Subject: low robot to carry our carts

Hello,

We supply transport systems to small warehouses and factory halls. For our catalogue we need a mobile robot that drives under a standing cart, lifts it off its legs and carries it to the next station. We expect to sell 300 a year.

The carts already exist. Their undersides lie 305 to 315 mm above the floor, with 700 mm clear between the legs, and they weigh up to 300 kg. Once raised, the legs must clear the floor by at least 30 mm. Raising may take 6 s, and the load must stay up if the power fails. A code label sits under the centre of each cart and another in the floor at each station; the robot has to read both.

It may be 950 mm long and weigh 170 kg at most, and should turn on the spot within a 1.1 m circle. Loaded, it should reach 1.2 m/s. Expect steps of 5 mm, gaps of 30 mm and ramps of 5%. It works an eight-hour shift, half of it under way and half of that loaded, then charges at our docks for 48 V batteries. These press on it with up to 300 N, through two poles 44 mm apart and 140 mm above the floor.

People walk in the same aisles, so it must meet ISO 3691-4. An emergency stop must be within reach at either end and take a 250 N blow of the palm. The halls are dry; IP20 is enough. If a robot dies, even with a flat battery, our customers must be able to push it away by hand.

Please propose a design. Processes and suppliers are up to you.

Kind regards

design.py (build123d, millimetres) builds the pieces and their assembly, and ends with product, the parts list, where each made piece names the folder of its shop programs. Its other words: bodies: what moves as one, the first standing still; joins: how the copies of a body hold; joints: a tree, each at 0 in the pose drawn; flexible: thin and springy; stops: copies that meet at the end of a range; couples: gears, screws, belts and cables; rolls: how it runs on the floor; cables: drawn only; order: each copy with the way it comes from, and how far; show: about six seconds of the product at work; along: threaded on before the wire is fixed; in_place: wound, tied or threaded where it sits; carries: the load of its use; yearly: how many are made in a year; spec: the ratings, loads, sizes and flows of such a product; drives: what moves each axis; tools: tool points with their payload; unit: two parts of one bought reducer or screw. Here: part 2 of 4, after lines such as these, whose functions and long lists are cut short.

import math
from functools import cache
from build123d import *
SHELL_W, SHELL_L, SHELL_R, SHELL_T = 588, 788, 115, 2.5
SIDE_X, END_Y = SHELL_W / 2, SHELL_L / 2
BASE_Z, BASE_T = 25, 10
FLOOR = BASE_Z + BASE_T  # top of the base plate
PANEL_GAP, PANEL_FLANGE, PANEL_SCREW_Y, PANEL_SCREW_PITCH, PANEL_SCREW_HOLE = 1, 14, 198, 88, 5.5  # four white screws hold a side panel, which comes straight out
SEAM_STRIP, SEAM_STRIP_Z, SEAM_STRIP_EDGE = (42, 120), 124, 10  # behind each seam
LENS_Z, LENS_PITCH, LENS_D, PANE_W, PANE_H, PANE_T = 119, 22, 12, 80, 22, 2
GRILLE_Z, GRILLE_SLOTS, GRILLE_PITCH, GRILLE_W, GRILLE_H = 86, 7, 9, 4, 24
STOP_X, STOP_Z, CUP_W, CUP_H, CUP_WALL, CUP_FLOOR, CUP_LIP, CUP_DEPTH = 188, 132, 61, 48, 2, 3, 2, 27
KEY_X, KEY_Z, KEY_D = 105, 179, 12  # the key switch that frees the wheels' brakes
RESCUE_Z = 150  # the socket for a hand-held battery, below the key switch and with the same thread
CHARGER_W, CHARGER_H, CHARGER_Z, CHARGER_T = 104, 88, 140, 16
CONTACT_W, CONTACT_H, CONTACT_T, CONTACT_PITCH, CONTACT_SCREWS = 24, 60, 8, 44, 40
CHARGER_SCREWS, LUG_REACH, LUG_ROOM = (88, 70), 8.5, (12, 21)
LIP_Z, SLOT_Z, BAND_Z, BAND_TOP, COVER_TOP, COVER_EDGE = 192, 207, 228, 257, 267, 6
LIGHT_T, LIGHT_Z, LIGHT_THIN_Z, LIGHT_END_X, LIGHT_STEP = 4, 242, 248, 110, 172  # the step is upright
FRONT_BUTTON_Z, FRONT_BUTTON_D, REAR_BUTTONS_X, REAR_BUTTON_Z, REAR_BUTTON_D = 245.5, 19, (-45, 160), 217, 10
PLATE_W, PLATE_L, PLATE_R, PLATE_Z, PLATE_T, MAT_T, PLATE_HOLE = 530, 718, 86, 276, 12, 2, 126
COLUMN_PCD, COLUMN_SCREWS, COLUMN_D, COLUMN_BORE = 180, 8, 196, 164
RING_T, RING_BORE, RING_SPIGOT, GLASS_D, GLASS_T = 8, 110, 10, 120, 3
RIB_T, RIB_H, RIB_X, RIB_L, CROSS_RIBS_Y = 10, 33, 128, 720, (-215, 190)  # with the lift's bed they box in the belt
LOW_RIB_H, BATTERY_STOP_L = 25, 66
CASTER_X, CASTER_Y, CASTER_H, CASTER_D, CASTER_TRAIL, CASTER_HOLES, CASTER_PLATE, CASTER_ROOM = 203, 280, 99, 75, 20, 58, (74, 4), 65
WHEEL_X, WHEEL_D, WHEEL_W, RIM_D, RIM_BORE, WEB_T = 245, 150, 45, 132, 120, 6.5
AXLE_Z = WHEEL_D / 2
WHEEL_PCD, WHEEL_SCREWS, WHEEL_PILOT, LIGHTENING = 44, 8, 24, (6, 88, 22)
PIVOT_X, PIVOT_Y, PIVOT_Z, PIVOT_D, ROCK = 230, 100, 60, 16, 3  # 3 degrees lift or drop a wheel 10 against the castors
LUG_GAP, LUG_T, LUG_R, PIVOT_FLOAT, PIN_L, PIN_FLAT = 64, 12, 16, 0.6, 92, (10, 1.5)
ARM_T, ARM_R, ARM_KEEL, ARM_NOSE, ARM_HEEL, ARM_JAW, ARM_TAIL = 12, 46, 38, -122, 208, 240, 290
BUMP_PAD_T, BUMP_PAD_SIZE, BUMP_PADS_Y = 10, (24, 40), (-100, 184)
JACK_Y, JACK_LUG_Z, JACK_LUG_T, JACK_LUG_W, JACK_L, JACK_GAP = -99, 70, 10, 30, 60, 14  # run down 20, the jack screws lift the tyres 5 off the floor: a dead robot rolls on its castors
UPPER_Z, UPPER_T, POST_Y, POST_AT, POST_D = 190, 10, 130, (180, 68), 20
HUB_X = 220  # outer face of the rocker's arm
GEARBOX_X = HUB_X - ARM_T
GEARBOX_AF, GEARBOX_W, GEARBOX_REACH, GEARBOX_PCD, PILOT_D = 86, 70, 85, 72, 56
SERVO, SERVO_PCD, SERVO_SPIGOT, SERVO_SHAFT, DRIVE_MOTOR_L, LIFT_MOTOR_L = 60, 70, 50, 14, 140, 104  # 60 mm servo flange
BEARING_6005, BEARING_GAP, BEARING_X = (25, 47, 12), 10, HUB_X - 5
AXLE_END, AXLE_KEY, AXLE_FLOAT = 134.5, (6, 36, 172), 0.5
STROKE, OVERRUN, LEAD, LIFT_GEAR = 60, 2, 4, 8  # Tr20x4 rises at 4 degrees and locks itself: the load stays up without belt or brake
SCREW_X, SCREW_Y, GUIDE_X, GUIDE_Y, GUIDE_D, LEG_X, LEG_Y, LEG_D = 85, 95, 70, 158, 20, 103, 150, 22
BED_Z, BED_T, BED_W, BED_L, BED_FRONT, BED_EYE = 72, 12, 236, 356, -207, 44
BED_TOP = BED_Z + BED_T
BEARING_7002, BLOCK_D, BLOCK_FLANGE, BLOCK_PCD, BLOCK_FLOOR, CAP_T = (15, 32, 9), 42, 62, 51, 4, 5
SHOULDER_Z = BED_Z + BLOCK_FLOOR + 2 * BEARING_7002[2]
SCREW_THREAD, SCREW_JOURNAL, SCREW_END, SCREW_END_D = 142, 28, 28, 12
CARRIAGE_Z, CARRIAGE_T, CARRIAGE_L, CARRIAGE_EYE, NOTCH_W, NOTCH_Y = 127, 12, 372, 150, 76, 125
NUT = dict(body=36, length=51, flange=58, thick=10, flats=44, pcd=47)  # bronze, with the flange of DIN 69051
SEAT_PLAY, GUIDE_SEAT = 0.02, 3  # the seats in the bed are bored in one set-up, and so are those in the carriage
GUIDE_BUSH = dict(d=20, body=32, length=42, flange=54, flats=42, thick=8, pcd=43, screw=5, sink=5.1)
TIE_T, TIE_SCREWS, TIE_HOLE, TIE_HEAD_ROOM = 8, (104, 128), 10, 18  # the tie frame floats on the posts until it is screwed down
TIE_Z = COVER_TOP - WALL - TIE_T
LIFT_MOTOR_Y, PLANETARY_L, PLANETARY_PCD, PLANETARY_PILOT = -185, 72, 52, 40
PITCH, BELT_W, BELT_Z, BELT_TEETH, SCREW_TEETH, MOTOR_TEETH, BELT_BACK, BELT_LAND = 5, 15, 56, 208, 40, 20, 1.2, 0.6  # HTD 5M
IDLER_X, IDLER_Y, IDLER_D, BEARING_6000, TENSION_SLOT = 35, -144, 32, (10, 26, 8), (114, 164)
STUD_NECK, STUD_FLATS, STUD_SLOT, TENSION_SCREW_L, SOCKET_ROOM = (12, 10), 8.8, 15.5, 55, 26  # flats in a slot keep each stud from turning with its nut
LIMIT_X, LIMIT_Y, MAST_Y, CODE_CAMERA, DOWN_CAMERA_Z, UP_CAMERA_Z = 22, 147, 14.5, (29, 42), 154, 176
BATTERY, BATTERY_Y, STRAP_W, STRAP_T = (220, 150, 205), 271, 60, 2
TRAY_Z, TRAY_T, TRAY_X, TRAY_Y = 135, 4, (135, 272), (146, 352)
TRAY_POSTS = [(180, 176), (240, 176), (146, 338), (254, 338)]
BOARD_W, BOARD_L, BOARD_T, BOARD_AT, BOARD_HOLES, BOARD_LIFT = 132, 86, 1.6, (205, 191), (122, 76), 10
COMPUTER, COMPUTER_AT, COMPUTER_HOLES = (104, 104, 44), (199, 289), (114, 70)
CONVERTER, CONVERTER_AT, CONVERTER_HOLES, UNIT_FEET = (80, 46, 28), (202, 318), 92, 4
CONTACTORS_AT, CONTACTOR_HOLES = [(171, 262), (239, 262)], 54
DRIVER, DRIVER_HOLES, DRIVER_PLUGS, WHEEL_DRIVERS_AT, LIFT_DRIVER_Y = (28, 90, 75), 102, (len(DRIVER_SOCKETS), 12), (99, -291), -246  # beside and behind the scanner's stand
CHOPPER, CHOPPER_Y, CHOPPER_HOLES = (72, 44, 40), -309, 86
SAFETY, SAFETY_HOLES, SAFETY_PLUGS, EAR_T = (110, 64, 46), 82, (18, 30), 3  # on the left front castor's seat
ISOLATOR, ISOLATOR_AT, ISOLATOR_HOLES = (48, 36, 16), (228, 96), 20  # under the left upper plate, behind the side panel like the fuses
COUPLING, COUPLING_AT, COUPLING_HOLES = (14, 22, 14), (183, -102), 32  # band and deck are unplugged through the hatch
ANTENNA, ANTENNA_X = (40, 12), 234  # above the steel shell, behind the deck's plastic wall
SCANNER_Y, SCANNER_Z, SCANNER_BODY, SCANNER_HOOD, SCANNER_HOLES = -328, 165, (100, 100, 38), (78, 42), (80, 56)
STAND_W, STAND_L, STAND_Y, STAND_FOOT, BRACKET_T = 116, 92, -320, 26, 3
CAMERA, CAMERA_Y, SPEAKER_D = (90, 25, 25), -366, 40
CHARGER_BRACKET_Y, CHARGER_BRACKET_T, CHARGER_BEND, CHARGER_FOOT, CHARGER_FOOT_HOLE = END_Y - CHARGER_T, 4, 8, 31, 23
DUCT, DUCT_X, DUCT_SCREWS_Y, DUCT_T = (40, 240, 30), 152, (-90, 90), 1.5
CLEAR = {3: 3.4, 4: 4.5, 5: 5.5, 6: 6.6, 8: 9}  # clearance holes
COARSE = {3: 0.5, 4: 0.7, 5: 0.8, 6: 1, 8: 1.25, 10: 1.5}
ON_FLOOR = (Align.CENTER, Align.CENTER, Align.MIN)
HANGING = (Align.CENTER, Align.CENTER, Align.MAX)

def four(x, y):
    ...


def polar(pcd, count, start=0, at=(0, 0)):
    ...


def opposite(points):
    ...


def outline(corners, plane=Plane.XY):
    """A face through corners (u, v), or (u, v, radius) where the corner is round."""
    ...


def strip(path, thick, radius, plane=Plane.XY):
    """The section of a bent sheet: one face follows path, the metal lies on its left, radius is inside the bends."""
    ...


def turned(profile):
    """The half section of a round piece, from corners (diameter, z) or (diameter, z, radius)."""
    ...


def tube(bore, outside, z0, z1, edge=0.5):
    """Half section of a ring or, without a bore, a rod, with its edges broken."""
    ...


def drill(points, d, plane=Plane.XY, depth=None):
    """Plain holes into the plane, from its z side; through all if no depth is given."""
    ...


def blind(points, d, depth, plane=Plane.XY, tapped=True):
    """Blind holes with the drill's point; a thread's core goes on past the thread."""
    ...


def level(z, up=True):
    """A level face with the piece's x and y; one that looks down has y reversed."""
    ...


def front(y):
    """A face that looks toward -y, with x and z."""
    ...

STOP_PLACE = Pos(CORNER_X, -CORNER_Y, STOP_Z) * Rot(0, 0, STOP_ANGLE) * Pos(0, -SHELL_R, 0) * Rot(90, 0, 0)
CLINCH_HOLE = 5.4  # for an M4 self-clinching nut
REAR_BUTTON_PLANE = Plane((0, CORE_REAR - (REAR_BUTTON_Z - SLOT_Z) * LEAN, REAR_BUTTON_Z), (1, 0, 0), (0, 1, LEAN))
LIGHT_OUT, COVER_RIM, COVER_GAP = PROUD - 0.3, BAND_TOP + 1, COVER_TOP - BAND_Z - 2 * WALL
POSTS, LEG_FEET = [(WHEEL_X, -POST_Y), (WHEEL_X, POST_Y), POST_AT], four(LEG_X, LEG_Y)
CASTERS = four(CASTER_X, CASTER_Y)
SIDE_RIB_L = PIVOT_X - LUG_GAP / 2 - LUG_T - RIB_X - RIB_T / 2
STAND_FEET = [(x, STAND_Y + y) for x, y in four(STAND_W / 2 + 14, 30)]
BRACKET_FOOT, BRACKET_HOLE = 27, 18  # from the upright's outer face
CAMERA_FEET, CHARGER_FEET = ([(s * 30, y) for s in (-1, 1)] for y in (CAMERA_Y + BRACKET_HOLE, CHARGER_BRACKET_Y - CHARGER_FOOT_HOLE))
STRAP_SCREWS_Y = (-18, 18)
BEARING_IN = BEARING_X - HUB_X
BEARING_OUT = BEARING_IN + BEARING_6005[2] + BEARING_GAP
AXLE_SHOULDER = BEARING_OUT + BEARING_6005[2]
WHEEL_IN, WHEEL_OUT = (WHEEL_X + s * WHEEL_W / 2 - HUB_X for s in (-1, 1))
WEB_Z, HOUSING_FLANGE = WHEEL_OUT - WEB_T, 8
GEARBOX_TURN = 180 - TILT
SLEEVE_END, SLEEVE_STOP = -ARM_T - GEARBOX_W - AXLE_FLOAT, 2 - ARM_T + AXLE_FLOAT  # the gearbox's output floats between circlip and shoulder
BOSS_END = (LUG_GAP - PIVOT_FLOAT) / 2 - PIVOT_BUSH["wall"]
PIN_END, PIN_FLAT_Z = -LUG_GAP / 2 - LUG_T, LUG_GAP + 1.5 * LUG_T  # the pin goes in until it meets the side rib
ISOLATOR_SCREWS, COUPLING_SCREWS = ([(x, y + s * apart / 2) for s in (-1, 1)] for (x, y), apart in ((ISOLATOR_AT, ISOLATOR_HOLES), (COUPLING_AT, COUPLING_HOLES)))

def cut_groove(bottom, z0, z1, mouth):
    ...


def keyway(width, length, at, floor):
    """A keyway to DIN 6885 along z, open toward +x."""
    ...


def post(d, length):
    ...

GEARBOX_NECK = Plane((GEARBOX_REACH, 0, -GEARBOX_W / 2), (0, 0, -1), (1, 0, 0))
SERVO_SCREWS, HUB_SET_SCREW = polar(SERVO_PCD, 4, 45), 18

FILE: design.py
@cache
def make_drive_gearbox():
    """Seats on z = 0; the motor's neck points to +x."""
    with BuildPart() as case:
        with BuildSketch():
            RegularPolygon(GEARBOX_AF / 2, 8, major_radius=False, rotation=22.5)
        extrude(amount=-GEARBOX_W)
        chamfer(case.edges().group_by(Axis.Z)[0], 4)
        with BuildSketch(GEARBOX_NECK):
            RectangleRounded(SERVO, SERVO, 5)
        extrude(amount=-GEARBOX_REACH + 20)
        Cylinder(PILOT_D / 2 - 0.02, 3, align=ON_FLOOR)
        drill([(0, 0)], 30.4)
        drill([(0, 0)], 62, level(13 - GEARBOX_W / 2), 26)
        drill([(0, 0)], 28, GEARBOX_NECK, GEARBOX_REACH - 20)
        drill([(GEARBOX_REACH - HUB_SET_SCREW, 0)], 6, level(-GEARBOX_W, False), GEARBOX_W / 2)
        drill([(0, 0)], SERVO_SPIGOT, GEARBOX_NECK, 4)
        drill(polar(GEARBOX_PCD, 4, 45), 6, level(0), 14)
        drill(SERVO_SCREWS, 5, GEARBOX_NECK, 12)
    return case.part


@cache
def make_drive_gearbox_output():
    with BuildPart() as sleeve:
        a, b = -GEARBOX_W / 2 - 12, -GEARBOX_W / 2 + 12
        revolve(turned([(20, -GEARBOX_W), (30, -GEARBOX_W), (30, a), (60, a), (60, b), (30, b), (30, 2), (20, 2)]), Axis.Z)
        Box(12.8, AXLE_KEY[0], 200, align=(Align.MIN, Align.CENTER, Align.CENTER), mode=Mode.SUBTRACT)
    return sleeve.part


@cache
def gearbox_input(length):
    """The keyed hub that takes the motor's shaft, and the pinion's shank."""
    with BuildPart() as hub:
        revolve(turned([(SERVO_SHAFT, -6), (25, -6), (25, -34), (14, -34), (14, -length), (0, -length), (0, -30), (SERVO_SHAFT, -30)]), Axis.Z)
        Box(9.3, 5, 30, align=(Align.MIN, Align.CENTER, Align.MAX), mode=Mode.SUBTRACT)
        drill([(0, -HUB_SET_SCREW)], 4, Plane.YZ.offset(12.5), 12.5)
    return hub.part


@cache
def servo_case(length):
    """Flange on z = 0, then windings, brake and encoder; the sockets look toward +x."""
    with BuildPart() as case:
        with BuildSketch():
            RectangleRounded(SERVO, SERVO, 5)
        extrude(amount=length)
        chamfer(case.edges().group_by(Axis.Z)[-1], 2)
        with Locations(*[(x, y, 8) for x, y in four(SERVO / 2, SERVO / 2)]):
            Box(21, 21, length, align=ON_FLOOR, mode=Mode.SUBTRACT)
        for seam in (length - 22, length - 52):
            cut_groove(SERVO - 1.5, seam, seam + 1, 90)
        Cylinder(SERVO_SPIGOT / 2 - 0.02, 3, align=HANGING)
        with Locations((SERVO / 2, 0, length - 11), (SERVO / 2, 0, length - 38)):
            Box(16, 20, 15)
        drill([(0, 0)], SERVO_SHAFT + 0.2, level(length - 8), length)
        drill([(0, 0)], 31, level(length - 54), length - 66)
        drill(SERVO_SCREWS, CLEAR[5])
    return case.part


@cache
def servo_rotor(length):
    with BuildPart() as shaft:
        revolve(turned(tube(0, SERVO_SHAFT, -30, length - 9)), Axis.Z)
        revolve(turned(tube(0, 30, 12.3, length - 54.3)), Axis.Z)  # magnets
        with Locations((4, 0, -HUB_SET_SCREW)):
            add(parallel_key(5, 20))
    return shaft.part


@cache
def make_guide_bush():
    """Seats on z = 0, with its flange above."""
    d, body, length, flange, flats, thick, pcd, screw, sink = GUIDE_BUSH.values()
    with BuildPart() as bush:
        Cylinder(flange / 2, thick, align=ON_FLOOR)
        Box(flats, flats, 3 * thick, mode=Mode.INTERSECT)
        revolve(turned(tube(0, body, thick - length, 1)), Axis.Z)
        drill([(0, 0)], d + 0.04)
        with Locations(*[(*p, thick) for p in polar(pcd, 4, 45)]):
            CounterBoreHole(CLEAR[screw] / 2, 0.75 * screw + 0.75, sink, depth=thick)
    return bush.part


# ---------------------------------------------------------------- lift
LIFT_SCREWS, GUIDES = four(SCREW_X, SCREW_Y), four(GUIDE_X, GUIDE_Y)
BLOCK_SCREWS = [p for at in LIFT_SCREWS for p in polar(BLOCK_PCD, 4, 45, at)]
PLANETARY_SCREWS = polar(PLANETARY_PCD, 4, 45, (0, LIFT_MOTOR_Y))
MAST_FOOT, LIMIT_FOOT = 44, 31
MAST_FEET, LIMIT_FEET = [(s * 20, MAST_Y + MAST_FOOT - 9) for s in (-1, 1)], [(LIMIT_X + s * 7, LIMIT_Y + LIMIT_FOOT - 8) for s in (-1, 1)]
BLOCK_H = SHOULDER_Z - BED_Z - 0.2  # the cap bears on the outer rings
BLOCK = [(28, 0), (BLOCK_D - 1, 0), (BLOCK_D - 0.04, 0.5), (BLOCK_D - 0.04, BED_T), (BLOCK_FLANGE - 1, BED_T), (BLOCK_FLANGE, BED_T + 0.5), (BLOCK_FLANGE, BLOCK_H - 0.5), (BLOCK_FLANGE - 1, BLOCK_H),
         (BEARING_7002[1] + 1, BLOCK_H), (BEARING_7002[1], BLOCK_H - 0.5), (BEARING_7002[1], BLOCK_FLOOR), (28, BLOCK_FLOOR)]
LEG = tube(8 - COARSE[8], LEG_D, 0, BED_Z - FLOOR)
IDLER_Z = BELT_Z - BEARING_6000[2]  # underside of the idler's two bearings
STUD_GROOVE, STUD_COLLAR, STUD_THREAD = (9.6, -1.1, 0), BED_Z - IDLER_Z, (BED_Z - IDLER_Z + 12.5, BED_Z - IDLER_Z + 24)
STUD = [(0, -3), (9, -3), (10, -2.5), (10, 2 * BEARING_6000[2]), (14.5, 2 * BEARING_6000[2]), (14.5, STUD_COLLAR - 4), (20, STUD_COLLAR - 4), (20, STUD_COLLAR),
        (STUD_NECK[0], STUD_COLLAR), (STUD_NECK[0], STUD_COLLAR + STUD_NECK[1]), (8, STUD_COLLAR + STUD_NECK[1]), (8, STUD_THREAD[1] - 0.8), (6.4, STUD_THREAD[1]), (0, STUD_THREAD[1])]
ROLLER = [(26.6, -1.5), (IDLER_D - 1, -1.5), (IDLER_D, -1), (IDLER_D, 17.5), (IDLER_D - 1, 18), (22, 18), (22, 16), (25.99, 16), (25.99, -1.2)]
COLUMN_Z = CARRIAGE_Z + CARRIAGE_T
COLUMN_L = PLATE_Z - RING_T - COLUMN_Z
COLUMN = tube(COLUMN_BORE, COLUMN_D, 0, COLUMN_L, 0.8)
RING = [(GLASS_D + 1, -RING_SPIGOT), (COLUMN_BORE - 2, -RING_SPIGOT), (COLUMN_BORE - 0.2, 1 - RING_SPIGOT), (COLUMN_BORE - 0.2, 0), (COLUMN_D - 1, 0), (COLUMN_D, 0.5), (COLUMN_D, RING_T - 0.5),
        (COLUMN_D - 1, RING_T), (RING_BORE + 6, RING_T), (RING_BORE, RING_T - 3), (RING_BORE, GLASS_T - RING_SPIGOT), (GLASS_D + 1, GLASS_T - RING_SPIGOT)]
PULLEY_L, PULLEY_MID, PULLEY_HUB, SET_SCREW_Z = 28, 18, 8, 4


def pitch_radius(teeth):
    return teeth * PITCH / (2 * math.pi)


def belt_wraps(tensioner_y):
    """The belt's pitch line, counter-clockwise: for each wheel its centre, radius (negative on the belt's back), the angle where the belt lands, the angle wrapped, and the free run after it."""
    big, back = pitch_radius(SCREW_TEETH), -IDLER_D / 2 - BELT_BACK
    wheels = [(LIFT_SCREWS[0], big), ((0, tensioner_y), back), (LIFT_SCREWS[1], big), (LIFT_SCREWS[2], big), ((-IDLER_X, IDLER_Y), back),
              ((0, LIFT_MOTOR_Y), pitch_radius(MOTOR_TEETH)), ((IDLER_X, IDLER_Y), back), (LIFT_SCREWS[3], big)]
    runs = []
    for (a, ra), (b, rb) in zip(wheels, [*wheels[1:], wheels[0]]):
        far = math.dist(a, b)
        runs.append((math.atan2(b[1] - a[1], b[0] - a[0]) - math.asin((rb - ra) / far) - math.pi / 2, math.sqrt(far ** 2 - (rb - ra) ** 2)))
    return [(at, r, before[0], math.copysign((math.copysign(1, r) * (after[0] - before[0])) % math.tau, r), after[1]) for (at, r), before, after in zip(wheels, [runs[-1], *runs], runs)]


def tensioner_place():
    """Where in its slot the tensioner takes up the belt."""
    near, far = TENSION_SLOT[0], SCREW_Y + pitch_radius(SCREW_TEETH) + IDLER_D / 2
    while far - near > 0.001:
        middle = (near + far) / 2
        near, far = (middle, far) if sum(r * wrap + run for _, r, _, wrap, run in belt_wraps(middle)) > BELT_TEETH * PITCH else (near, middle)
    return near


IDLERS = [(0, tensioner_place()), (-IDLER_X, IDLER_Y), (IDLER_X, IDLER_Y)]
BELT = belt_wraps(IDLERS[0][1])
BELT_LANDS = [sum(r * wrap + run for _, r, _, wrap, run in BELT[:k]) for k in range(len(BELT))]


def on_belt(s, out):
    """The point so far along the belt, and so far outside its pitch line."""
    k = max(i for i, start in enumerate(BELT_LANDS) if start <= s + 1e-9)
    (x, y), r, lands, wrap, _ = BELT[k]
    round_it = min(s - BELT_LANDS[k], r * wrap)
    a, on = lands + round_it / r, s - BELT_LANDS[k] - round_it
    return x + (r + out) * math.cos(a) - on * math.sin(a), y + (r + out) * math.sin(a) + on * math.cos(a)


def in_mesh(at):
    """The turn that lays a pulley's grooves on the belt's teeth."""
    k = [wheel[0] for wheel in BELT].index(at)
    return Rot(0, 0, math.degrees(BELT[k][2] + (PITCH / 2 - BELT_LANDS[k]) % PITCH / BELT[k][1]))


@cache
def make_lift_belt():
    tooth = [(-1.45, -BELT_LAND), (-0.8, -BELT_LAND - 1.9), (0.8, -BELT_LAND - 1.9), (1.45, -BELT_LAND)]
    arcs = [[on_belt(start + f * r * wrap, BELT_BACK) for f in (0, 0.5, 1)] for start, (_, r, _, wrap, _) in zip(BELT_LANDS, BELT)]
    with BuildPart() as belt:
        with BuildLine() as back:
            for arc, following in zip(arcs, [*arcs[1:], arcs[0]]):
                ThreePointArc(*arc)
                Line(arc[2], following[0])
        teeth = Wire.make_polygon([on_belt((k + 0.5) * PITCH + u, h) for k in range(BELT_TEETH) for u, h in tooth])
        extrude(Face(back.wire(), [teeth]), BELT_W, dir=(0, 0, 1))
    return belt.part


def pulley(teeth, bore, hub, key):
    """Hub end on z = 0; keyway and set screw toward +x."""
    tip = pitch_radius(teeth) - BELT_LAND - 0.03
    with BuildPart() as wheel:
        Cylinder(hub / 2, PULLEY_HUB, align=ON_FLOOR)
        with BuildSketch(level(PULLEY_HUB)):
            Circle(tip)
            with PolarLocations(tip, teeth):
                Polygon((0.3, -1.75), (0.3, 1.75), (-2.2, 0.95), (-2.2, -0.95), align=None, mode=Mode.SUBTRACT)
        extrude(amount=PULLEY_L - PULLEY_HUB)
        with Locations((0, 0, PULLEY_HUB), (0, 0, PULLEY_L - 1.5)):
            Cylinder(tip + 3, 1.5, align=ON_FLOOR)
        drill([(0, 0)], bore)
        Box(bore / 2 + key / 2 - 0.2, key, 100, align=(Align.MIN, Align.CENTER, Align.CENTER), mode=Mode.SUBTRACT)
        drill([(0, SET_SCREW_Z)], 4, Plane.YZ.offset(hub / 2), hub / 2)
    return wheel.part


@cache
def make_screw_pulley():
    return pulley(SCREW_TEETH, SCREW_END_D, 34, 4)


@cache
def make_motor_pulley():
    return pulley(MOTOR_TEETH, SERVO_SHAFT, 26, 5)


@cache
def make_lift_bed():
    x, y, nose = BED_W / 2, BED_L / 2, LIFT_MOTOR_Y - 36
    with BuildPart() as bed:
        extrude(outline([(x, BED_FRONT, 6), (x, y, 6), (-x, y, 6), (-x, BED_FRONT, 6), (-40, BED_FRONT, 4), (-40, nose, 8), (40, nose, 8), (40, BED_FRONT, 4)]), BED_T)
        drill([(0, 0)], BED_EYE)
        with BuildSketch():
            with Locations((0, sum(TENSION_SLOT) / 2)):
                SlotOverall(TENSION_SLOT[1] - TENSION_SLOT[0], CLEAR[8], rotation=90)
            with Locations(*IDLERS[1:]):
                SlotOverall(STUD_SLOT, CLEAR[8], rotation=90)
        extrude(amount=BED_T, mode=Mode.SUBTRACT)
        drill([(0, 0)], 6, Plane((0, y, BED_T / 2), (1, 0, 0), (0, 1, 0)), y - TENSION_SLOT[1] + CLEAR[8] / 2)  # M6, for the tensioning screw
        drill(GUIDES, GUIDE_D + SEAT_PLAY, level(BED_T), GUIDE_SEAT)
        drill(LIFT_SCREWS, BLOCK_D)
        drill([(0, LIFT_MOTOR_Y)], PLANETARY_PILOT)
        drill(GUIDES + LEG_FEET, CLEAR[8])
        drill(PLANETARY_SCREWS, CLEAR[5])
        drill(BLOCK_SCREWS + MAST_FEET + LIMIT_FEET, 5)  # M5
    return bed.part


@cache
def make_bed_leg():
    with BuildPart() as leg:
        revolve(turned(LEG), Axis.Z)
        drill([(0, 0)], 8)  # M8
    return leg.part


@cache
def make_bearing_block():
    with BuildPart() as block:
        revolve(turned(BLOCK), Axis.Z)
        drill(polar(BLOCK_PCD, 4, 45), CLEAR[5])
    return block.part


@cache
def make_bearing_cap():
    with BuildPart() as cap:
        Cylinder(BLOCK_FLANGE / 2 + 1, CAP_T, align=ON_FLOOR)
        drill([(0, 0)], 27)
        drill(polar(BLOCK_PCD, 4, 45), CLEAR[5])
    return cap.part


@cache
def make_lead_screw():
    """The shoulder that seats on the bearings lies on z = 0."""
    end = -SCREW_JOURNAL - SCREW_END
    with BuildPart() as screw:
        revolve(turned([(0, end), (SCREW_END_D - 1, end), (SCREW_END_D, end + 0.5), (SCREW_END_D, -SCREW_JOURNAL), (13.6, -SCREW_JOURNAL), (15, 0.7 - SCREW_JOURNAL),
                        (15, 0), (20, 0), (20, SCREW_THREAD - 1), (18, SCREW_THREAD), (0, SCREW_THREAD)]), Axis.Z)
        keyway(4, 20, end + 11, SCREW_END_D / 2 - 2.5)
    return screw.part


@cache
def make_lead_nut():
    """The flange's upper face lies on z = 0."""
    with BuildPart() as nut:
        Cylinder(NUT["flange"] / 2, NUT["thick"], align=HANGING)
        Box(100, NUT["flats"], 100, mode=Mode.INTERSECT)
        revolve(turned(tube(0, NUT["body"], -1, NUT["length"] - NUT["thick"])), Axis.Z)
        drill([(0, 0)], 20)
        drill(polar(NUT["pcd"], 4, 45) + polar(NUT["pcd"], 2), CLEAR[6])
    return nut.part


@cache
def make_lock_nut():
    with BuildPart() as nut:
        revolve(turned([(15, 0), (20.4, 0), (20.4, -4.5), (25, -4.5), (25, -9), (15, -9)]), Axis.Z)
        with PolarLocations(12.5, 4):
            Box(3.6, 4, 30, mode=Mode.SUBTRACT)
    return nut.part


@cache
def make_idler_stud():
    with BuildPart() as stud:
        revolve(turned(STUD), Axis.Z)
        cut_groove(*STUD_GROOVE, 12)
        with Locations(*[(s * (STUD_FLATS + STUD_NECK[0]) / 2, 0, STUD_COLLAR) for s in (-1, 1)]):
            Box(STUD_NECK[0], STUD_NECK[0], STUD_NECK[1], align=ON_FLOOR, mode=Mode.SUBTRACT)
    return stud.part


@cache
def make_idler_roller():
    with BuildPart() as roller:
        revolve(turned(ROLLER), Axis.Z)
    return roller.part


@cache
def make_lift_gearbox():
    with BuildPart() as case:
        Cylinder(SERVO / 2, PLANETARY_L - 20, align=ON_FLOOR)
        with BuildSketch(level(PLANETARY_L)):
            RectangleRounded(SERVO, SERVO, 5)
        extrude(amount=-24)
        Cylinder(PLANETARY_PILOT / 2 - 0.02, 3, align=HANGING)
        drill([(0, 0)], 17.2)
        drill([(0, 0)], 42, level(34), 16)
        drill([(0, 0)], 28, level(PLANETARY_L), 40)
        drill([(0, PLANETARY_L - HUB_SET_SCREW)], 6, front(-SERVO / 2), SERVO / 2)
        drill([(0, 0)], SERVO_SPIGOT, level(PLANETARY_L), 4)
        drill(polar(PLANETARY_PCD, 4, 45), 5, level(0, False), 12)
        drill(SERVO_SCREWS, 5, level(PLANETARY_L), 12)
    return case.part


@cache
def make_lift_gearbox_output():
    shoulder = BELT_Z + PULLEY_MID - BED_TOP
    with BuildPart() as shaft:
        revolve(turned([(0, -35), (SERVO_SHAFT - 1, -35), (SERVO_SHAFT, -34.5), (SERVO_SHAFT, shoulder), (17, shoulder), (17, 18.2), (41, 18.2), (41, 33), (15, 33), (15, 24), (0, 24)]), Axis.Z)
        keyway(5, 20, shoulder - 10.5, SERVO_SHAFT / 2 - 3)
    return shaft.part


@cache
def make_guide_post():
    return post(GUIDE_D, TIE_Z - BED_TOP + GUIDE_SEAT)


def notched(x, y, notch_y):
    """An outline with a notch in each end."""
    half = [(x, -y + 40, 12), (x - 22, -y, 12), (NOTCH_W / 2, -y, 6), (NOTCH_W / 2, -notch_y, 8)]
    end = [(-a, b, r) for a, b, r in half] + half[::-1]
    return outline(end + [(-a, -b, r) for a, b, r in end])


NUT_HOLES = [p for at in LIFT_SCREWS for p in polar(NUT["pcd"], 4, 45, at)]
BUSH_HOLES = [p for at in GUIDES for p in polar(GUIDE_BUSH["pcd"], 4, 45, at)]


@cache
def make_carriage():
    with BuildPart() as carriage:
        extrude(notched(BED_W / 2, CARRIAGE_L / 2, NOTCH_Y), CARRIAGE_T)
        drill([(0, 0)], CARRIAGE_EYE)
        drill([(0, NOTCH_Y)], SOCKET_ROOM)  # over the tensioner's nut
        drill(LIFT_SCREWS, NUT["body"] + SEAT_PLAY)
        drill(GUIDES, GUIDE_BUSH["body"] + SEAT_PLAY)
        drill(polar(COLUMN_PCD, COLUMN_SCREWS), CLEAR[8])
        drill(NUT_HOLES, 6)  # M6
        drill(BUSH_HOLES, 5)  # M5
    return carriage.part


@cache
def make_tie_frame():
    with BuildPart() as frame:
        extrude(notched(BED_W / 2 + 2, BED_L / 2, NOTCH_Y), TIE_T)
        drill([(0, 0)], COLUMN_D + 5)
        drill([(0, NOTCH_Y)], SOCKET_ROOM)
        drill(GUIDES, TIE_HOLE)
        drill(four(*TIE_SCREWS), 4)  # M4
    return frame.part


@cache
def make_column():
    with BuildPart() as column:
        revolve(turned(COLUMN), Axis.Z)
        for end in (level(COLUMN_L), level(0, False)):
            blind(polar(COLUMN_PCD, COLUMN_SCREWS), 8, 17, end)
    return column.part


@cache
def make_camera_ring():
    with BuildPart() as ring:
        revolve(turned(RING), Axis.Z)
        drill(polar(COLUMN_PCD, COLUMN_SCREWS), CLEAR[8])
    return ring.part


@cache
def make_code_window():
    with BuildPart() as pane:
        Cylinder(GLASS_D / 2, GLASS_T, align=ON_FLOOR)
    return pane.part


# ---------------------------------------------------------------- brackets and trays
CODE_CAMERA_SCREWS = [(s * 10, z) for z in (DOWN_CAMERA_Z - CODE_CAMERA[1] / 2, UP_CAMERA_Z + CODE_CAMERA[1] / 2) for s in (-1, 1)]
LIMITS_Z = [CARRIAGE_Z, CARRIAGE_Z + CARRIAGE_T + STROKE]  # each switches as the carriage's leading edge comes to its middle
CAMERA_SCREWS = [(s * 22.5, LENS_Z) for s in (-1, 1)] + [(s * 12, GRILLE_Z) for s in (-1, 1)]
BLOCK_FIXINGS = [(x, CHARGER_Z + z) for x, z in four(CHARGER_SCREWS[0] / 2, CHARGER_SCREWS[1] / 2)]
SCANNER_SCREWS = [(x, SCANNER_Y + y) for x, y in four(SCANNER_HOLES[0] / 2, SCANNER_HOLES[1] / 2)]
BOARD_SCREWS = [(BOARD_AT[0] + x, BOARD_AT[1] + y) for x, y in four(BOARD_HOLES[0] / 2, BOARD_HOLES[1] / 2)]
COMPUTER_SCREWS = [(COMPUTER_AT[0] + x, COMPUTER_AT[1] + y) for x, y in four(COMPUTER_HOLES[0] / 2, COMPUTER_HOLES[1] / 2)]
POWER_SCREWS = [(x + s * apart / 2, y) for (x, y), apart in [(CONVERTER_AT, CONVERTER_HOLES), *[(at, CONTACTOR_HOLES) for at in CONTACTORS_AT]] for s in (-1, 1)]
BATTERY_PAD, PAD_T, PAD_SQUEEZE = [(x, y, 4) for x, y in four(BATTERY[0] / 2 - 10, STRAP_W / 2 - 2)], 5, 1.6


def angle_bracket(width, high, foot, feet, thick=BRACKET_T, radius=BRACKET_T):
    """The upright's outer face is y = 0 and looks toward -y; the foot lies on z = 0."""
    with BuildPart(mode=Mode.PRIVATE) as bracket:
        extrude(strip([(0, high), (0, 0), (foot, 0)], thick, radius, Plane.YZ), width / 2, both=True)
        fillet(bracket.edges().filter_by(Axis.Y).group_by(Axis.Z)[-1] + bracket.edges().filter_by(Axis.Z).group_by(Axis.Y)[-1], 4)
        drill(feet, CLEAR[5], level(thick), thick)
    return bracket.part


@cache
def make_camera_mast():
    with BuildPart() as mast:
        add(angle_bracket(58, UP_CAMERA_Z + 32 - BED_TOP, MAST_FOOT, [(x, y - MAST_Y) for x, y in MAST_FEET]))
        drill([(x, z - BED_TOP) for x, z in CODE_CAMERA_SCREWS], CLEAR[3], front(0))
    return mast.part


@cache
def make_limit_bracket():
    with BuildPart() as bracket:
        add(angle_bracket(28, LIMITS_Z[1] + 18 - BED_TOP, LIMIT_FOOT, [(x - LIMIT_X, y - LIMIT_Y) for x, y in LIMIT_FEET]))
        with BuildSketch(front(0)):
            with Locations(*[(0, z - BED_TOP) for z in LIMITS_Z]):
                SlotCenterToCenter(6, 12.5, rotation=90)
        extrude(amount=-BRACKET_T, mode=Mode.SUBTRACT)
    return bracket.part


@cache
def make_camera_bracket():
    with BuildPart() as bracket:
        add(angle_bracket(CAMERA[0], LENS_Z + 14 - FLOOR, BRACKET_FOOT, [(x, y - CAMERA_Y) for x, y in CAMERA_FEET]))
        drill([(x, z - FLOOR) for x, z in CAMERA_SCREWS], CLEAR[3], front(0))
    return bracket.part


@cache
def make_charger_bracket():
    with BuildPart() as bracket:
        add(angle_bracket(CHARGER_W, CHARGER_Z + CHARGER_H / 2 - FLOOR, CHARGER_FOOT, [(x, CHARGER_BRACKET_Y - y) for x, y in CHARGER_FEET], CHARGER_BRACKET_T, CHARGER_BEND))
        with BuildSketch(front(0)):
            with Locations((0, CHARGER_Z - FLOOR)):
                RectangleRounded(CONTACT_PITCH + 22, CONTACT_SCREWS + 22, 6)
        extrude(amount=-CHARGER_BRACKET_T, mode=Mode.SUBTRACT)
        drill([(x, z - FLOOR) for x, z in BLOCK_FIXINGS], CLEAR[4], front(0))
    return bracket.part


def hat(inside, high, foot, thick, length):
    x = inside / 2
    return Solid.extrude(strip([(-x - foot, 0), (-x, 0), (-x, high), (x, high), (x, 0), (x + foot, 0)], thick, thick, front(-length / 2)), (0, length, 0))


@cache
def make_scanner_stand():
    with BuildPart() as stand:
        add(hat(STAND_W - 2 * BRACKET_T, SCANNER_Z - FLOOR - BRACKET_T, STAND_FOOT, BRACKET_T, STAND_L))
        drill([(x, y - STAND_Y) for x, y in STAND_FEET + SCANNER_SCREWS], CLEAR[5])
    return stand.part


@cache
def make_battery_strap():
    with BuildPart() as strap:
        add(hat(BATTERY[0] + 2, BATTERY[2] + PAD_T - PAD_SQUEEZE - RIB_H, RIB_X + 6 - BATTERY[0] / 2 - 1, STRAP_T, STRAP_W))
        drill(four(RIB_X, STRAP_SCREWS_Y[1]), CLEAR[5])
    return strap.part


@cache
def make_battery_pad():
    with BuildPart() as pad:
        extrude(outline(BATTERY_PAD), PAD_T)
    return pad.part


@cache
def make_electrics_tray():
    (x0, x1), (y0, y1) = TRAY_X, TRAY_Y
    with BuildPart() as tray:
        extrude(outline([(x0, y0, 5), (x1, y0, 5), (x1, y1, 30), (x0, y1, 5)]), TRAY_T)
        drill(TRAY_POSTS, CLEAR[5])
        drill(BOARD_SCREWS, 3)  # M3
        drill(COMPUTER_SCREWS + POWER_SCREWS, 4)  # M4
    return tray.part


def bare_board():
    with BuildPart() as board:
        with BuildSketch():
            RectangleRounded(BOARD_W, BOARD_L, 2)
        extrude(amount=BOARD_T)
        drill(four(BOARD_HOLES[0] / 2, BOARD_HOLES[1] / 2), 3.2)
    return board.part


@cache
def make_control_board():
    return bare_board()


@cache
def make_power_board():
    return bare_board()


# ---------------------------------------------------------------- bought electrics
def cased(size, z, radius=3):
    extrude(outline([(x, y, radius) for x, y in four(size[0] / 2, size[1] / 2)], level(z)), size[2])


@cache
def make_battery():
    with BuildPart() as pack:
        cased(BATTERY, 0, 6)
        with Locations((75, -52, BATTERY[2])):
            Box(48, 36, 16, align=ON_FLOOR)  # power plug
        with Locations((-75, -52, BATTERY[2])):
            Cylinder(8, 12, align=ON_FLOOR)  # CAN socket
    return pack.part


@cache
def make_servo_driver():
    with BuildPart() as driver:
        cased(DRIVER, 0, 2)
        Box(DRIVER[0], DRIVER_HOLES + 12, EAR_T, align=ON_FLOOR)
        with Locations((DRIVER[0] / 2, 0, 8)), GridLocations(0, 7, 1, 12):
            Box(10, 3.5, DRIVER[2] - 16, align=ON_FLOOR, mode=Mode.SUBTRACT)  # fins
        with Locations((0, 0, DRIVER[2])), GridLocations(0, DRIVER_PLUGS[1], 1, DRIVER_PLUGS[0]):
            Box(16, 10, 8, align=ON_FLOOR)  # plugs
        drill([(0, s * DRIVER_HOLES / 2) for s in (-1, 1)], CLEAR[5])
    return driver.part


@cache
def make_brake_chopper():
    with BuildPart() as chopper:
        cased(CHOPPER, 0, 2)
        Box(CHOPPER_HOLES + 14, CHOPPER[1], EAR_T, align=ON_FLOOR)
        with Locations((0, 0, CHOPPER[2])), GridLocations(7, 0, 9, 1):
            Box(3.5, CHOPPER[1], 10, align=HANGING, mode=Mode.SUBTRACT)  # fins
        with Locations((0, CHOPPER[1] / 2, 19)):
            Box(20, 20, 14)  # terminals
        drill([(s * CHOPPER_HOLES / 2, 0) for s in (-1, 1)], CLEAR[5])
    return chopper.part


@cache
def make_safety_controller():
    with BuildPart() as controller:
        cased((*SAFETY[:2], SAFETY[2] - EAR_T), EAR_T)
        Box(40, SAFETY_HOLES + 12, EAR_T, align=ON_FLOOR)
        with Locations((0, 0, SAFETY[2])), GridLocations(*SAFETY_PLUGS, 6, 2):
            Box(15, 12, 6, align=ON_FLOOR)  # coded plugs
        drill([(0, s * SAFETY_HOLES / 2) for s in (-1, 1)], CLEAR[5])
    return controller.part


@cache
def make_isolating_socket():
    """Hangs under z = 0, with its mouth toward +x."""
    long, wide, high = ISOLATOR
    with BuildPart() as case:
        with Locations((-long / 6, 0)):
            Box(long, wide, high, align=HANGING)
        with Locations((long / 3, 0, -high / 2)):
            Box(20, wide - 6, high - 5, mode=Mode.SUBTRACT)
            with Locations((-5, 0)):
                Box(3, wide - 4.6, high - 5, mode=Mode.SUBTRACT)  # for the latch
        drill([(0, s * ISOLATOR_HOLES / 2) for s in (-1, 1)], CLEAR[4])
    return case.part


@cache
def make_isolating_plug():
    long, wide, high = ISOLATOR
    with BuildPart() as plug:
        with Locations((long / 3, 0, -high / 2)):
            Box(20, wide - 6.2, high - 5.2)
            with Locations((-5, 0)):
                Box(2.8, wide - 4.8, high - 5.2)  # latch
            Box(34, wide, high - 2, align=(Align.MIN, Align.CENTER, Align.CENTER))
        with BuildSketch():
            with Locations((long / 3 + 22, 0)):
                SlotOverall(wide - 8, 14, rotation=90)  # handle
        extrude(amount=-high, mode=Mode.SUBTRACT)
    return plug.part


@cache
def make_harness_socket():
    with BuildPart() as case:
        cased(COUPLING, 0, 1)
        Box(COUPLING[0], COUPLING_HOLES + 8, EAR_T, align=ON_FLOOR)
        with Locations((0, 0, COUPLING[2])):
            Box(COUPLING[0] - 4, COUPLING[1] - 4, 6, align=HANGING, mode=Mode.SUBTRACT)
        drill([(0, s * COUPLING_HOLES / 2) for s in (-1, 1)], CLEAR[3])
    return case.part


@cache
def make_harness_plug():
    with BuildPart() as plug:
        cased((*COUPLING[:2], 8), COUPLING[2], 1)
        with Locations((0, 0, COUPLING[2])):
            Box(COUPLING[0] - 4.2, COUPLING[1] - 4.2, 6, align=HANGING)
    return plug.part


@cache
def make_antenna():
    d, high = ANTENNA
    with BuildPart() as puck:
        revolve(turned([(0, 0), (d, 0), (d, high, 4), (0, high)]), Axis.Z)
    return puck.part


def unit_on_rails(size, holes):
    """A finned case on two rails."""
    with BuildPart(mode=Mode.PRIVATE) as unit:
        cased(size, UNIT_FEET)
        with GridLocations(2 * holes[0][0] - 6, 0, 2, 1):
            Box(16, 2 * holes[0][1] + 14, UNIT_FEET, align=ON_FLOOR)
        with Locations((0, 0, UNIT_FEET + size[2])), GridLocations(0, 7, 1, int(size[1] / 7) - 1):
            Box(size[0], 3.5, 6, align=HANGING, mode=Mode.SUBTRACT)
        drill(holes, CLEAR[4])
    return unit.part


COMPUTER_PORTS = [(y, z) for z in (14, 30) for y in (-20, 0, 20)]


@cache
def make_computer():
    with BuildPart() as computer:
        add(unit_on_rails(COMPUTER, four(COMPUTER_HOLES[0] / 2, COMPUTER_HOLES[1] / 2)))
        with Locations(*[(-COMPUTER[0] / 2, y, z) for y, z in COMPUTER_PORTS]):
            Box(12, 15, 10)
        with Locations(*[(-COMPUTER[0] / 2, s * 45, 30) for s in (-1, 1)]):
            Cylinder(3, 12, rotation=(0, 90, 0))  # antenna sockets
    return computer.part


@cache
def make_converter():
    with BuildPart() as converter:
        add(unit_on_rails(CONVERTER, [(s * CONVERTER_HOLES / 2, 0) for s in (1, -1)]))
        with Locations(*[(s * 28, 0, UNIT_FEET + CONVERTER[2] - 8) for s in (-1, 1)]):
            Box(14, 22, 14, align=ON_FLOOR)
    return converter.part


@cache
def make_contactor():
    with BuildPart() as contactor:
        with BuildSketch():
            SlotOverall(CONTACTOR_HOLES + 12, 18)
        extrude(amount=UNIT_FEET)
        revolve(turned([(0, 0), (40, 0), (40, 42, 3), (0, 42)]), Axis.Z)
        with Locations((-10, 0, 42), (10, 0, 42)):
            Cylinder(5, 5, align=ON_FLOOR)
        with Locations((0, 0, 42)):
            Box(2, 30, 7, align=ON_FLOOR)
        drill([(s * CONTACTOR_HOLES / 2, 0) for s in (-1, 1)], CLEAR[4])
    return contactor.part


@cache
def make_cable_duct():
    wide, long, high = DUCT
    x = wide / 2
    with BuildPart() as duct:
        extrude(strip([(-x / 2, high), (-x, high), (-x, 0), (x, 0), (x, high), (x / 2, high)], DUCT_T, 1, Plane.XZ), long / 2, both=True)
        with Locations((0, 0, 8)), GridLocations(0, 20, 1, 11):
            Box(wide, 5, high, align=ON_FLOOR, mode=Mode.SUBTRACT)
        drill([(0, y) for y in DUCT_SCREWS_Y], CLEAR[4])
    return duct.part

@cache
def make_cable_lug():
    """Its ring lies on z = 0; the barrel stands beside the screw's head."""
    with BuildPart() as lug:
        extrude(strip([(-LUG_REACH - 0.5, 6), (-LUG_REACH - 0.5, 0), (4.5, 0)], 1, 1, Plane.YZ), 4, both=True)
        with Locations((0, -LUG_REACH, 5)):
            Cylinder(3.2, 9, align=ON_FLOOR)
        drill([(0, 0)], 4.3)
    return lug.part


@cache
def make_laser_scanner():
    d, high = SCANNER_HOOD
    with BuildPart() as scanner:
        cased(SCANNER_BODY, 0, 8)
        revolve(turned([(0, 1), (d - 12, 1), (d - 12, SCANNER_BODY[2] + 2), (d - 4, SCANNER_BODY[2] + high - 14), (d, SCANNER_BODY[2] + high - 14), (d, SCANNER_BODY[2] + high, 4), (0, SCANNER_BODY[2] + high)]), Axis.Z)
        with Locations(*[(s * 25, SCANNER_BODY[1] / 2, 16) for s in (-1, 1)]):
            Cylinder(7, 16, rotation=(90, 0, 0))
        drill(four(SCANNER_HOLES[0] / 2, SCANNER_HOLES[1] / 2), 5, level(0, False), 12)
    return scanner.part


@cache
def make_depth_camera():
    """Its back lies on z = 0."""
    with BuildPart() as camera:
        with BuildSketch():
            SlotOverall(CAMERA[0], CAMERA[1])
        extrude(amount=CAMERA[2] - 1)
        with GridLocations(LENS_PITCH, 0, 3, 1):
            Cylinder(LENS_D / 2, CAMERA[2], align=ON_FLOOR)
        drill([(x, 0) for x, _ in CAMERA_SCREWS[:2]], 3, level(0, False), 7)
    return camera.part


@cache
def make_speaker():
    with BuildPart() as speaker:
        revolve(turned([(0, 0), (32, 0), (32, 12), (SPEAKER_D, 18), (SPEAKER_D, 23), (SPEAKER_D - 4, 23), (14, 18), (0, 20)]), Axis.Z)
        drill([(x, 0) for x, _ in CAMERA_SCREWS[2:]], 3, level(0, False), 7)
    return speaker.part


@cache
def make_code_camera():
    """Its back lies on z = 0, the lens looks along z."""
    side, length = CODE_CAMERA
    with BuildPart() as camera:
        cased((side, side, length), 0, 2)
        revolve(turned([(0, length), (25, length), (25, length + 8), (28, length + 8), (28, length + 24), (22, length + 24), (0, length + 22)]), Axis.Z)
        drill([(x, -length / 2) for x, _ in CODE_CAMERA_SCREWS[:2]], 3, Plane((0, side / 2, 0), (1, 0, 0), (0, 1, 0)), 7)
    return camera.part


def hexagon(across, z0, z1):
    extrude(outline(polar(across / math.cos(math.pi / 6), 6), level(z0)), z1 - z0)


@cache
def make_limit_switch():
    """Its collar seats on z = 0, the sensing face looks along z."""
    with BuildPart() as switch:
        revolve(turned(tube(0, 12, -16, LIMIT_Y - NOTCH_Y - 2)), Axis.Z)
        hexagon(17, 0, 4)
    return switch.part


@cache
def panel_button(d, bezel, length):
    with BuildPart() as button:
        revolve(turned([(0, -length), (d, -length), (d, 0), (bezel, 0), (bezel - 2, 1.5), (d - 3, 1.5), (d - 3, 2.5), (0, 2.5)]), Axis.Z)
    return button.part


@cache
def make_release_switch():
    with BuildPart() as lock:
        add(panel_button(KEY_D, KEY_D + 3, 24))
        with Locations((0, 0, 2.5)):
            Box(1.5, 6, 10, align=HANGING, mode=Mode.SUBTRACT)  # keyway
    return lock.part


@cache
def make_rescue_socket():
    with BuildPart() as jack:
        add(panel_button(KEY_D, KEY_D + 3, 24))
        drill([(0, 0)], 6, level(2.5), 10)
        with Locations((0, 0, -8.5)):
            Cylinder(1, 9, align=ON_FLOOR)  # pin
    return jack.part


@cache
def make_stop_button():
    """The collar seats on z = 0."""
    with BuildPart() as body:
        revolve(turned([(0, -13), (22, -13), (22, 0), (29.5, 0), (29.5, 11, 1.2), (18.4, 11), (18.4, 5), (0, 5)]), Axis.Z)
    return body.part


@cache
def make_stop_button_head():
    with BuildPart() as head:
        revolve(turned([(0, 10), (18, 10), (18, 18), (40, 18, 1.5), (40, 36, 9), (0, 36)]), Axis.Z)
    return head.part


@cache
def make_stop_button_contacts():
    with BuildPart() as contacts:
        cased((29.5, 29.5, 6), -19, 2)
        with Locations((0, 0, -19)), GridLocations(0, 10, 1, 2):
            Box(38, 9.7, 28, align=HANGING)
    return contacts.part


# ---------------------------------------------------------------- standard parts
HEADS = {3: (5.5, 2.5), 4: (7, 3), 5: (8.5, 4), 6: (10, 5), 8: (13, 6)}  # ISO 4762: head, key


def socket(across, top, depth):
    extrude(outline(polar(across / math.cos(math.pi / 6), 6), level(top)), -depth, mode=Mode.SUBTRACT)


def shank(d, length):
    return [(0, -length), (0.8 * d, -length), (d, 0.1 * d - length)]


@cache
def cap_screw(d, length):
    head, key = HEADS[d]
    with BuildPart() as screw:
        revolve(turned([*shank(d, length), (d, 0), (head, 0), (head, 0.9 * d), (0.9 * head, d), (0, d)]), Axis.Z)
        socket(key, d, 0.55 * d)
    return screw.part


@cache
def button_screw(d, length):
    head, key = {3: (5.7, 2), 4: (7.6, 2.5), 5: (9.5, 3), 8: (14, 5)}[d]  # ISO 7380
    with BuildPart() as screw:
        revolve(turned([*shank(d, length), (d, 0), (head, 0), (head, 0.08 * d), (0.84 * head, 0.32 * d), (0.9 * d, 0.55 * d), (0, 0.55 * d)]), Axis.Z)
        socket(key, 0.55 * d, 0.35 * d)
    return screw.part


@cache
def hex_bolt(d, length, across, high):
    with BuildPart() as bolt:
        hexagon(across, 0, high)
        revolve(turned([*shank(d, length), (d, 0), (0, 0)]), Axis.Z)
    return bolt.part


@cache
def sunk_screw(d, length):
    with BuildPart() as screw:
        revolve(turned([*shank(d, length), (d, -0.62 * d), (2.24 * d, 0), (0, 0)]), Axis.Z)
        socket(5 * d / 8, 0, 0.44 * d)
    return screw.part


@cache
def set_screw(d, length):
    with BuildPart() as screw:
        revolve(turned([*shank(d, length), (d, 0), (0, 0)]), Axis.Z)
        socket(d / 2, 0, 1.5)
    return screw.part


@cache
def hex_nut(d, across, high):
    with BuildPart() as nut:
        hexagon(across, 0, high)
        drill([(0, 0)], d)
    return nut.part


@cache
def make_idler_nut():
    with BuildPart() as nut:
        hexagon(13, 0, 6.8)
        revolve(turned([(0, 6.8), (12.2, 6.8), (12.2, 8.3), (10.4, 9.2), (0, 9.2)]), Axis.Z)
        drill([(0, 0)], 8)
    return nut.part


@cache
def ring(bore, outside, high, edge=0.3):
    with BuildPart() as part:
        revolve(turned(tube(bore, outside, 0, high, edge)), Axis.Z)
    return part.part


@cache
def circlip(bore, outside, thick):
    with BuildPart() as clip:
        Cylinder(outside / 2, thick, align=ON_FLOOR)
        drill([(0, 0)], bore)
        Box(outside, 0.15 * bore, 10, align=(Align.MIN, Align.CENTER, Align.CENTER), mode=Mode.SUBTRACT)
    return clip.part


@cache
def parallel_key(width, length):
    """Along z, its underside on x = 0."""
    with BuildPart() as key:
        with BuildSketch(Plane.YZ):
            SlotOverall(length, width, rotation=90)
        extrude(amount=width)
    return key.part


@cache
def standoff(d, length, stud):
    with BuildPart() as pillar:
        hexagon({3: 5.5, 5: 8}[d], 0, length)
        Cylinder(d / 2, stud, align=HANGING)
        drill([(0, 0)], d, level(length), min(length - 2, 10))
    return pillar.part


@cache
def make_cover_spacer():
    with BuildPart() as pillar:
        hexagon(8, 0, COVER_GAP)
        for end in (level(COVER_GAP), level(0, False)):
            drill([(0, 0)], 5, end, 10)
    return pillar.part


@cache
def make_clinch_nut():
    with BuildPart() as nut:
        revolve(turned([(4, -0.9), (CLINCH_HOLE, -0.9), (CLINCH_HOLE, 0), (7.9, 0), (7.9, 2), (4, 2)]), Axis.Z)
    return nut.part


# ---------------------------------------------------------------- where every copy sits
HERE, ROUND, OVER = Location(), Rot(0, 0, 180), Rot(180, 0, 0)
STANDING = Rot(90, 0, 0)  # a piece drawn lying flat, stood up with its face toward -y


def on(points, z, turn=HERE):
    return [Pos(x, y, z) * turn for x, y in points]


def within(frames, places):
    return [frame * place for frame in frames for place in places]


def both(*places):
    """On the left side or at the front, and again turned half round."""
    return within([HERE, ROUND], places)


def behind(points, y):
    """Screws that go forward into a face at y, from points (x, z)."""
    return [Pos(x, y, z) * Rot(-90, 0, 0) for x, z in points]


HUB = Plane((HUB_X, 0, AXLE_Z), (0, 1, 0), (1, 0, 0)).location
GEARBOX = HUB * Pos(0, 0, -ARM_T) * Rot(0, 0, GEARBOX_TURN)
DRIVE_MOTOR = GEARBOX * GEARBOX_NECK.location
PIVOTS = within([Pos(0, PIVOT_Y, PIVOT_Z)], both(Plane((PIVOT_X, 0, 0), (0, 0, 1), (1, 0, 0)).location))  # z outward, x up
JACKS = [Pos(WHEEL_X, JACK_Y), Pos(-WHEEL_X, JACK_Y) * ROUND]
SEAM_STRIPS = [Plane((s * (SIDE_X - 1.5 * SHELL_T), -PANEL_SCREW_Y, SEAM_STRIP_Z), (0, -1, 0), (-s, 0, 0)).location for s in (-1, 1)]  # z inward
KEY_SEAT = ROUND * front(-END_Y).location * Pos(-KEY_X, KEY_Z)
RESCUE_SEAT = KEY_SEAT * Pos(0, RESCUE_Z - KEY_Z)
UPPER_TOP = UPPER_Z + UPPER_T
CASTER_TOPS = on(CASTERS, CASTER_H)
SCREWS = [Pos(*at, SHOULDER_Z) * in_mesh(at) for at in LIFT_SCREWS]
SCREW_PULLEYS = within(SCREWS, [Pos(0, 0, BELT_Z - PULLEY_MID - SHOULDER_Z)])
LIFT_GEARBOX = Pos(0, LIFT_MOTOR_Y, BED_TOP)
LIFT_OUTPUT = LIFT_GEARBOX * in_mesh((0, LIFT_MOTOR_Y))
MOTOR_PULLEY = LIFT_OUTPUT * Pos(0, 0, BELT_Z + PULLEY_MID - BED_TOP) * OVER
LIFT_MOTOR = LIFT_GEARBOX * Pos(0, 0, PLANETARY_L) * Rot(0, 0, -90)
CHARGER = ROUND * Pos(0, -CHARGER_BRACKET_Y, CHARGER_Z) * STANDING
CONTACTS = [CHARGER * Pos(s * CONTACT_PITCH / 2, 0, CHARGER_T - CONTACT_T) for s in (-1, 1)]
TRAY_TOP = TRAY_Z + TRAY_T
BOARD_Z = TRAY_TOP + BOARD_LIFT
POWER_BOARD, CONTROL_BOARD = both(Pos(*BOARD_AT, BOARD_Z))
STOP_SEAT = STOP_PLACE * Pos(0, 0, -CUP_DEPTH)
SIDE_LIGHT = Plane.YZ.location * Pos(0, BAND_Z, SIDE_X + LIGHT_OUT - LIGHT_T)
CORNER_TAPE = Pos(0, 0, (LIGHT_THIN_Z + BAND_TOP) / 2 - 0.2)
REAR_BUTTONS = [REAR_BUTTON_PLANE.location * Pos(x, 0) for x in REAR_BUTTONS_X]

AT = {
    "Base plate": [Pos(0, 0, BASE_Z)],
    "Long rib": [Plane.YZ.location * Pos(0, FLOOR, s * RIB_X - RIB_T / 2) for s in (1, -1)],
    "Cross rib": [Pos(0, y + RIB_T / 2, FLOOR) * STANDING for y in CROSS_RIBS_Y],
    "Side rib": both(*[Pos(RIB_X + (RIB_T + SIDE_RIB_L) / 2, s * PIVOT_Y + RIB_T / 2, FLOOR) * STANDING for s in (-1, 1)]),
    "Pivot lug": within(PIVOTS, [Pos(0, 0, s * (LUG_GAP + LUG_T) / 2) * Rot(0, 0, -90) for s in (-1, 1)]),
    "Battery stop": [Pos(s * (RIB_X - RIB_T / 2 - BATTERY_STOP_L / 2), BATTERY_Y + BATTERY[1] / 2 + 1 + RIB_T, FLOOR) * STANDING for s in (1, -1)],
    "Caster seat": on(CASTERS[2:], FLOOR),
    "Caster plate": CASTER_TOPS,
    "Caster fork": CASTER_TOPS,
    "Caster wheel": within(CASTER_TOPS, [Pos(0, CASTER_TRAIL, CASTER_D / 2 - CASTER_H) * Rot(0, 90, 0)]),
    "Caster screw, thread lock": within(CASTER_TOPS, on(four(CASTER_HOLES / 2, CASTER_HOLES / 2), -CASTER_PLATE[1], OVER)),
    "Support post": on(opposite(POSTS), FLOOR),
    "Base screw": on(opposite(POSTS) + LEG_FEET, BASE_Z, OVER),
    "Bump pad": on([(s * (HUB_X - ARM_T / 2), y) for s in (1, -1) for y in BUMP_PADS_Y], FLOOR),
    "Rocker arm": [Plane.YZ.offset(x).location for x in (GEARBOX_X, -HUB_X)],
    "Pivot boss": PIVOTS,
    "Caster pad": on(CASTERS[:2], CASTER_H),
    "Jack lug": within(JACKS, [Pos(0, 0, JACK_LUG_Z)]),
    "Pivot bush": within(PIVOTS, [OVER * Pos(0, 0, BOSS_END), Pos(0, 0, BOSS_END)]),
    "Pivot pin": within(PIVOTS, [Pos(0, 0, PIN_END)]),
    "Pivot set screw, thread lock": within(PIVOTS, [Pos(PIVOT_D / 2 - PIN_FLAT[1] + 10, 0, PIN_END + PIN_FLAT_Z) * Rot(0, 90, 0)]),
    "Jack screw": within(JACKS, [Pos(0, 0, FLOOR + JACK_GAP + JACK_L)]),
    "Jack lock nut": within(JACKS, [Pos(0, 0, JACK_LUG_Z + JACK_LUG_T)]),
    "Wheel bearing housing": both(HUB * Rot(0, 0, GEARBOX_TURN)),
    "Wheel bearing outer ring": both(*[HUB * Pos(0, 0, z) for z in (BEARING_IN, BEARING_OUT)]),
    "Wheel bearing inner ring": both(*[HUB * Pos(0, 0, z) for z in (BEARING_IN, BEARING_OUT)]),
    "Inner spacer": both(HUB * Pos(0, 0, BEARING_OUT - BEARING_GAP)),
    "Outer spacer": both(HUB * Pos(0, 0, BEARING_OUT - BEARING_GAP)),
    "Housing circlip": both(HUB * Pos(0, 0, AXLE_SHOULDER)),
    "Axle": both(HUB),
    "Axle circlip": both(HUB * Pos(0, 0, BEARING_IN - 1.2)),
    "Axle key": both(HUB * Pos(6.5, 0, AXLE_KEY[2] - HUB_X)),
    "Drive gearbox": both(GEARBOX),
    "Drive gearbox output": both(HUB * Pos(0, 0, -ARM_T)),
    "Drive gearbox input": both(DRIVE_MOTOR),
    "Gearbox circlip": both(HUB * Pos(0, 0, SLEEVE_END - 1.2)),
    "Housing screw": both(*within([GEARBOX], on(polar(GEARBOX_PCD, 4, 45), ARM_T + HOUSING_FLANGE))),
    "Drive motor": both(DRIVE_MOTOR),
    "Drive motor rotor": both(DRIVE_MOTOR),
    "Motor screw": within([*both(DRIVE_MOTOR), LIFT_MOTOR], on(SERVO_SCREWS, 8)),
    "Input set screw, thread lock": within([*both(DRIVE_MOTOR), LIFT_MOTOR], [Pos(13, 0, -HUB_SET_SCREW) * Rot(0, 90, 0)]),
    "Wheel hub": both(HUB),
    "Tyre": both(HUB),
    "Wheel screw, thread lock": both(*within([HUB], on(polar(WHEEL_PCD, WHEEL_SCREWS), WHEEL_OUT))),
    "Upper plate": both(Pos(0, 0, UPPER_Z)),
    "Upper plate screw": both(*on(POSTS, UPPER_TOP)),
    "Cable duct": both(Pos(DUCT_X, 0, UPPER_TOP)),
    "Duct screw": both(*on([(DUCT_X, y) for y in DUCT_SCREWS_Y], UPPER_TOP + DUCT_T)),
    "Isolating socket": [Pos(*ISOLATOR_AT, UPPER_Z)],
    "Isolating plug": [Pos(*ISOLATOR_AT, UPPER_Z)],
    "Isolator screw": on(ISOLATOR_SCREWS, UPPER_Z - ISOLATOR[2], OVER),
    "Harness socket": both(Pos(*COUPLING_AT, UPPER_TOP)),
    "Harness plug": both(Pos(*COUPLING_AT, UPPER_TOP)),
    "Harness socket screw": both(*on(COUPLING_SCREWS, UPPER_TOP + EAR_T)),
    "Antenna": both(Pos(ANTENNA_X, 0, UPPER_TOP)),
    "Lift bed": [Pos(0, 0, BED_Z)],
    "Bed leg": on(LEG_FEET, FLOOR),
    "Leg screw": on(LEG_FEET, BED_TOP),
    "Bearing block": on(LIFT_SCREWS, BED_Z),
    "Screw bearing outer ring": within(SCREWS, [Pos(0, 0, -k * BEARING_7002[2]) for k in (2, 1)]),
    "Screw bearing inner ring": within(SCREWS, [Pos(0, 0, -k * BEARING_7002[2]) for k in (2, 1)]),
    "Bearing cap": on(LIFT_SCREWS, SHOULDER_Z),
    "Bearing cap screw": on(BLOCK_SCREWS, SHOULDER_Z + CAP_T),
    "Lead screw": SCREWS,
    "Lead nut": on(LIFT_SCREWS, CARRIAGE_Z),
    "Lock nut": within(SCREWS, [Pos(0, 0, -2 * BEARING_7002[2])]),
    "Screw key": within(SCREW_PULLEYS, [Pos(SCREW_END_D / 2 - 2.5, 0, 11)]),
    "Screw pulley": SCREW_PULLEYS,
    "Screw pulley set screw, thread lock": within(SCREW_PULLEYS, [Pos(SCREW_END_D / 2 + 1.5 + 8, 0, SET_SCREW_Z) * Rot(0, 90, 0)]),
    "Lift gearbox": [LIFT_GEARBOX],
    "Lift gearbox output": [LIFT_OUTPUT],
    "Lift gearbox input": [LIFT_MOTOR],
    "Lift gearbox screw": on(PLANETARY_SCREWS, BED_Z, OVER),
    "Lift motor": [LIFT_MOTOR],
    "Lift motor rotor": [LIFT_MOTOR],
    "Motor key": [MOTOR_PULLEY * Pos(SERVO_SHAFT / 2 - 3, 0, 10.5)],
    "Motor pulley": [MOTOR_PULLEY],
    "Motor pulley set screw, thread lock": [MOTOR_PULLEY * Pos(SERVO_SHAFT / 2 + 2 + 4, 0, SET_SCREW_Z) * Rot(0, 90, 0)],
    "Idler stud": on(IDLERS, IDLER_Z),
    "Idler bearing outer ring": within(on(IDLERS, IDLER_Z), [HERE, Pos(0, 0, BEARING_6000[2])]),
    "Idler bearing inner ring": within(on(IDLERS, IDLER_Z), [HERE, Pos(0, 0, BEARING_6000[2])]),
    "Idler roller": on(IDLERS, IDLER_Z),
    "Idler circlip": on(IDLERS, IDLER_Z - 1),
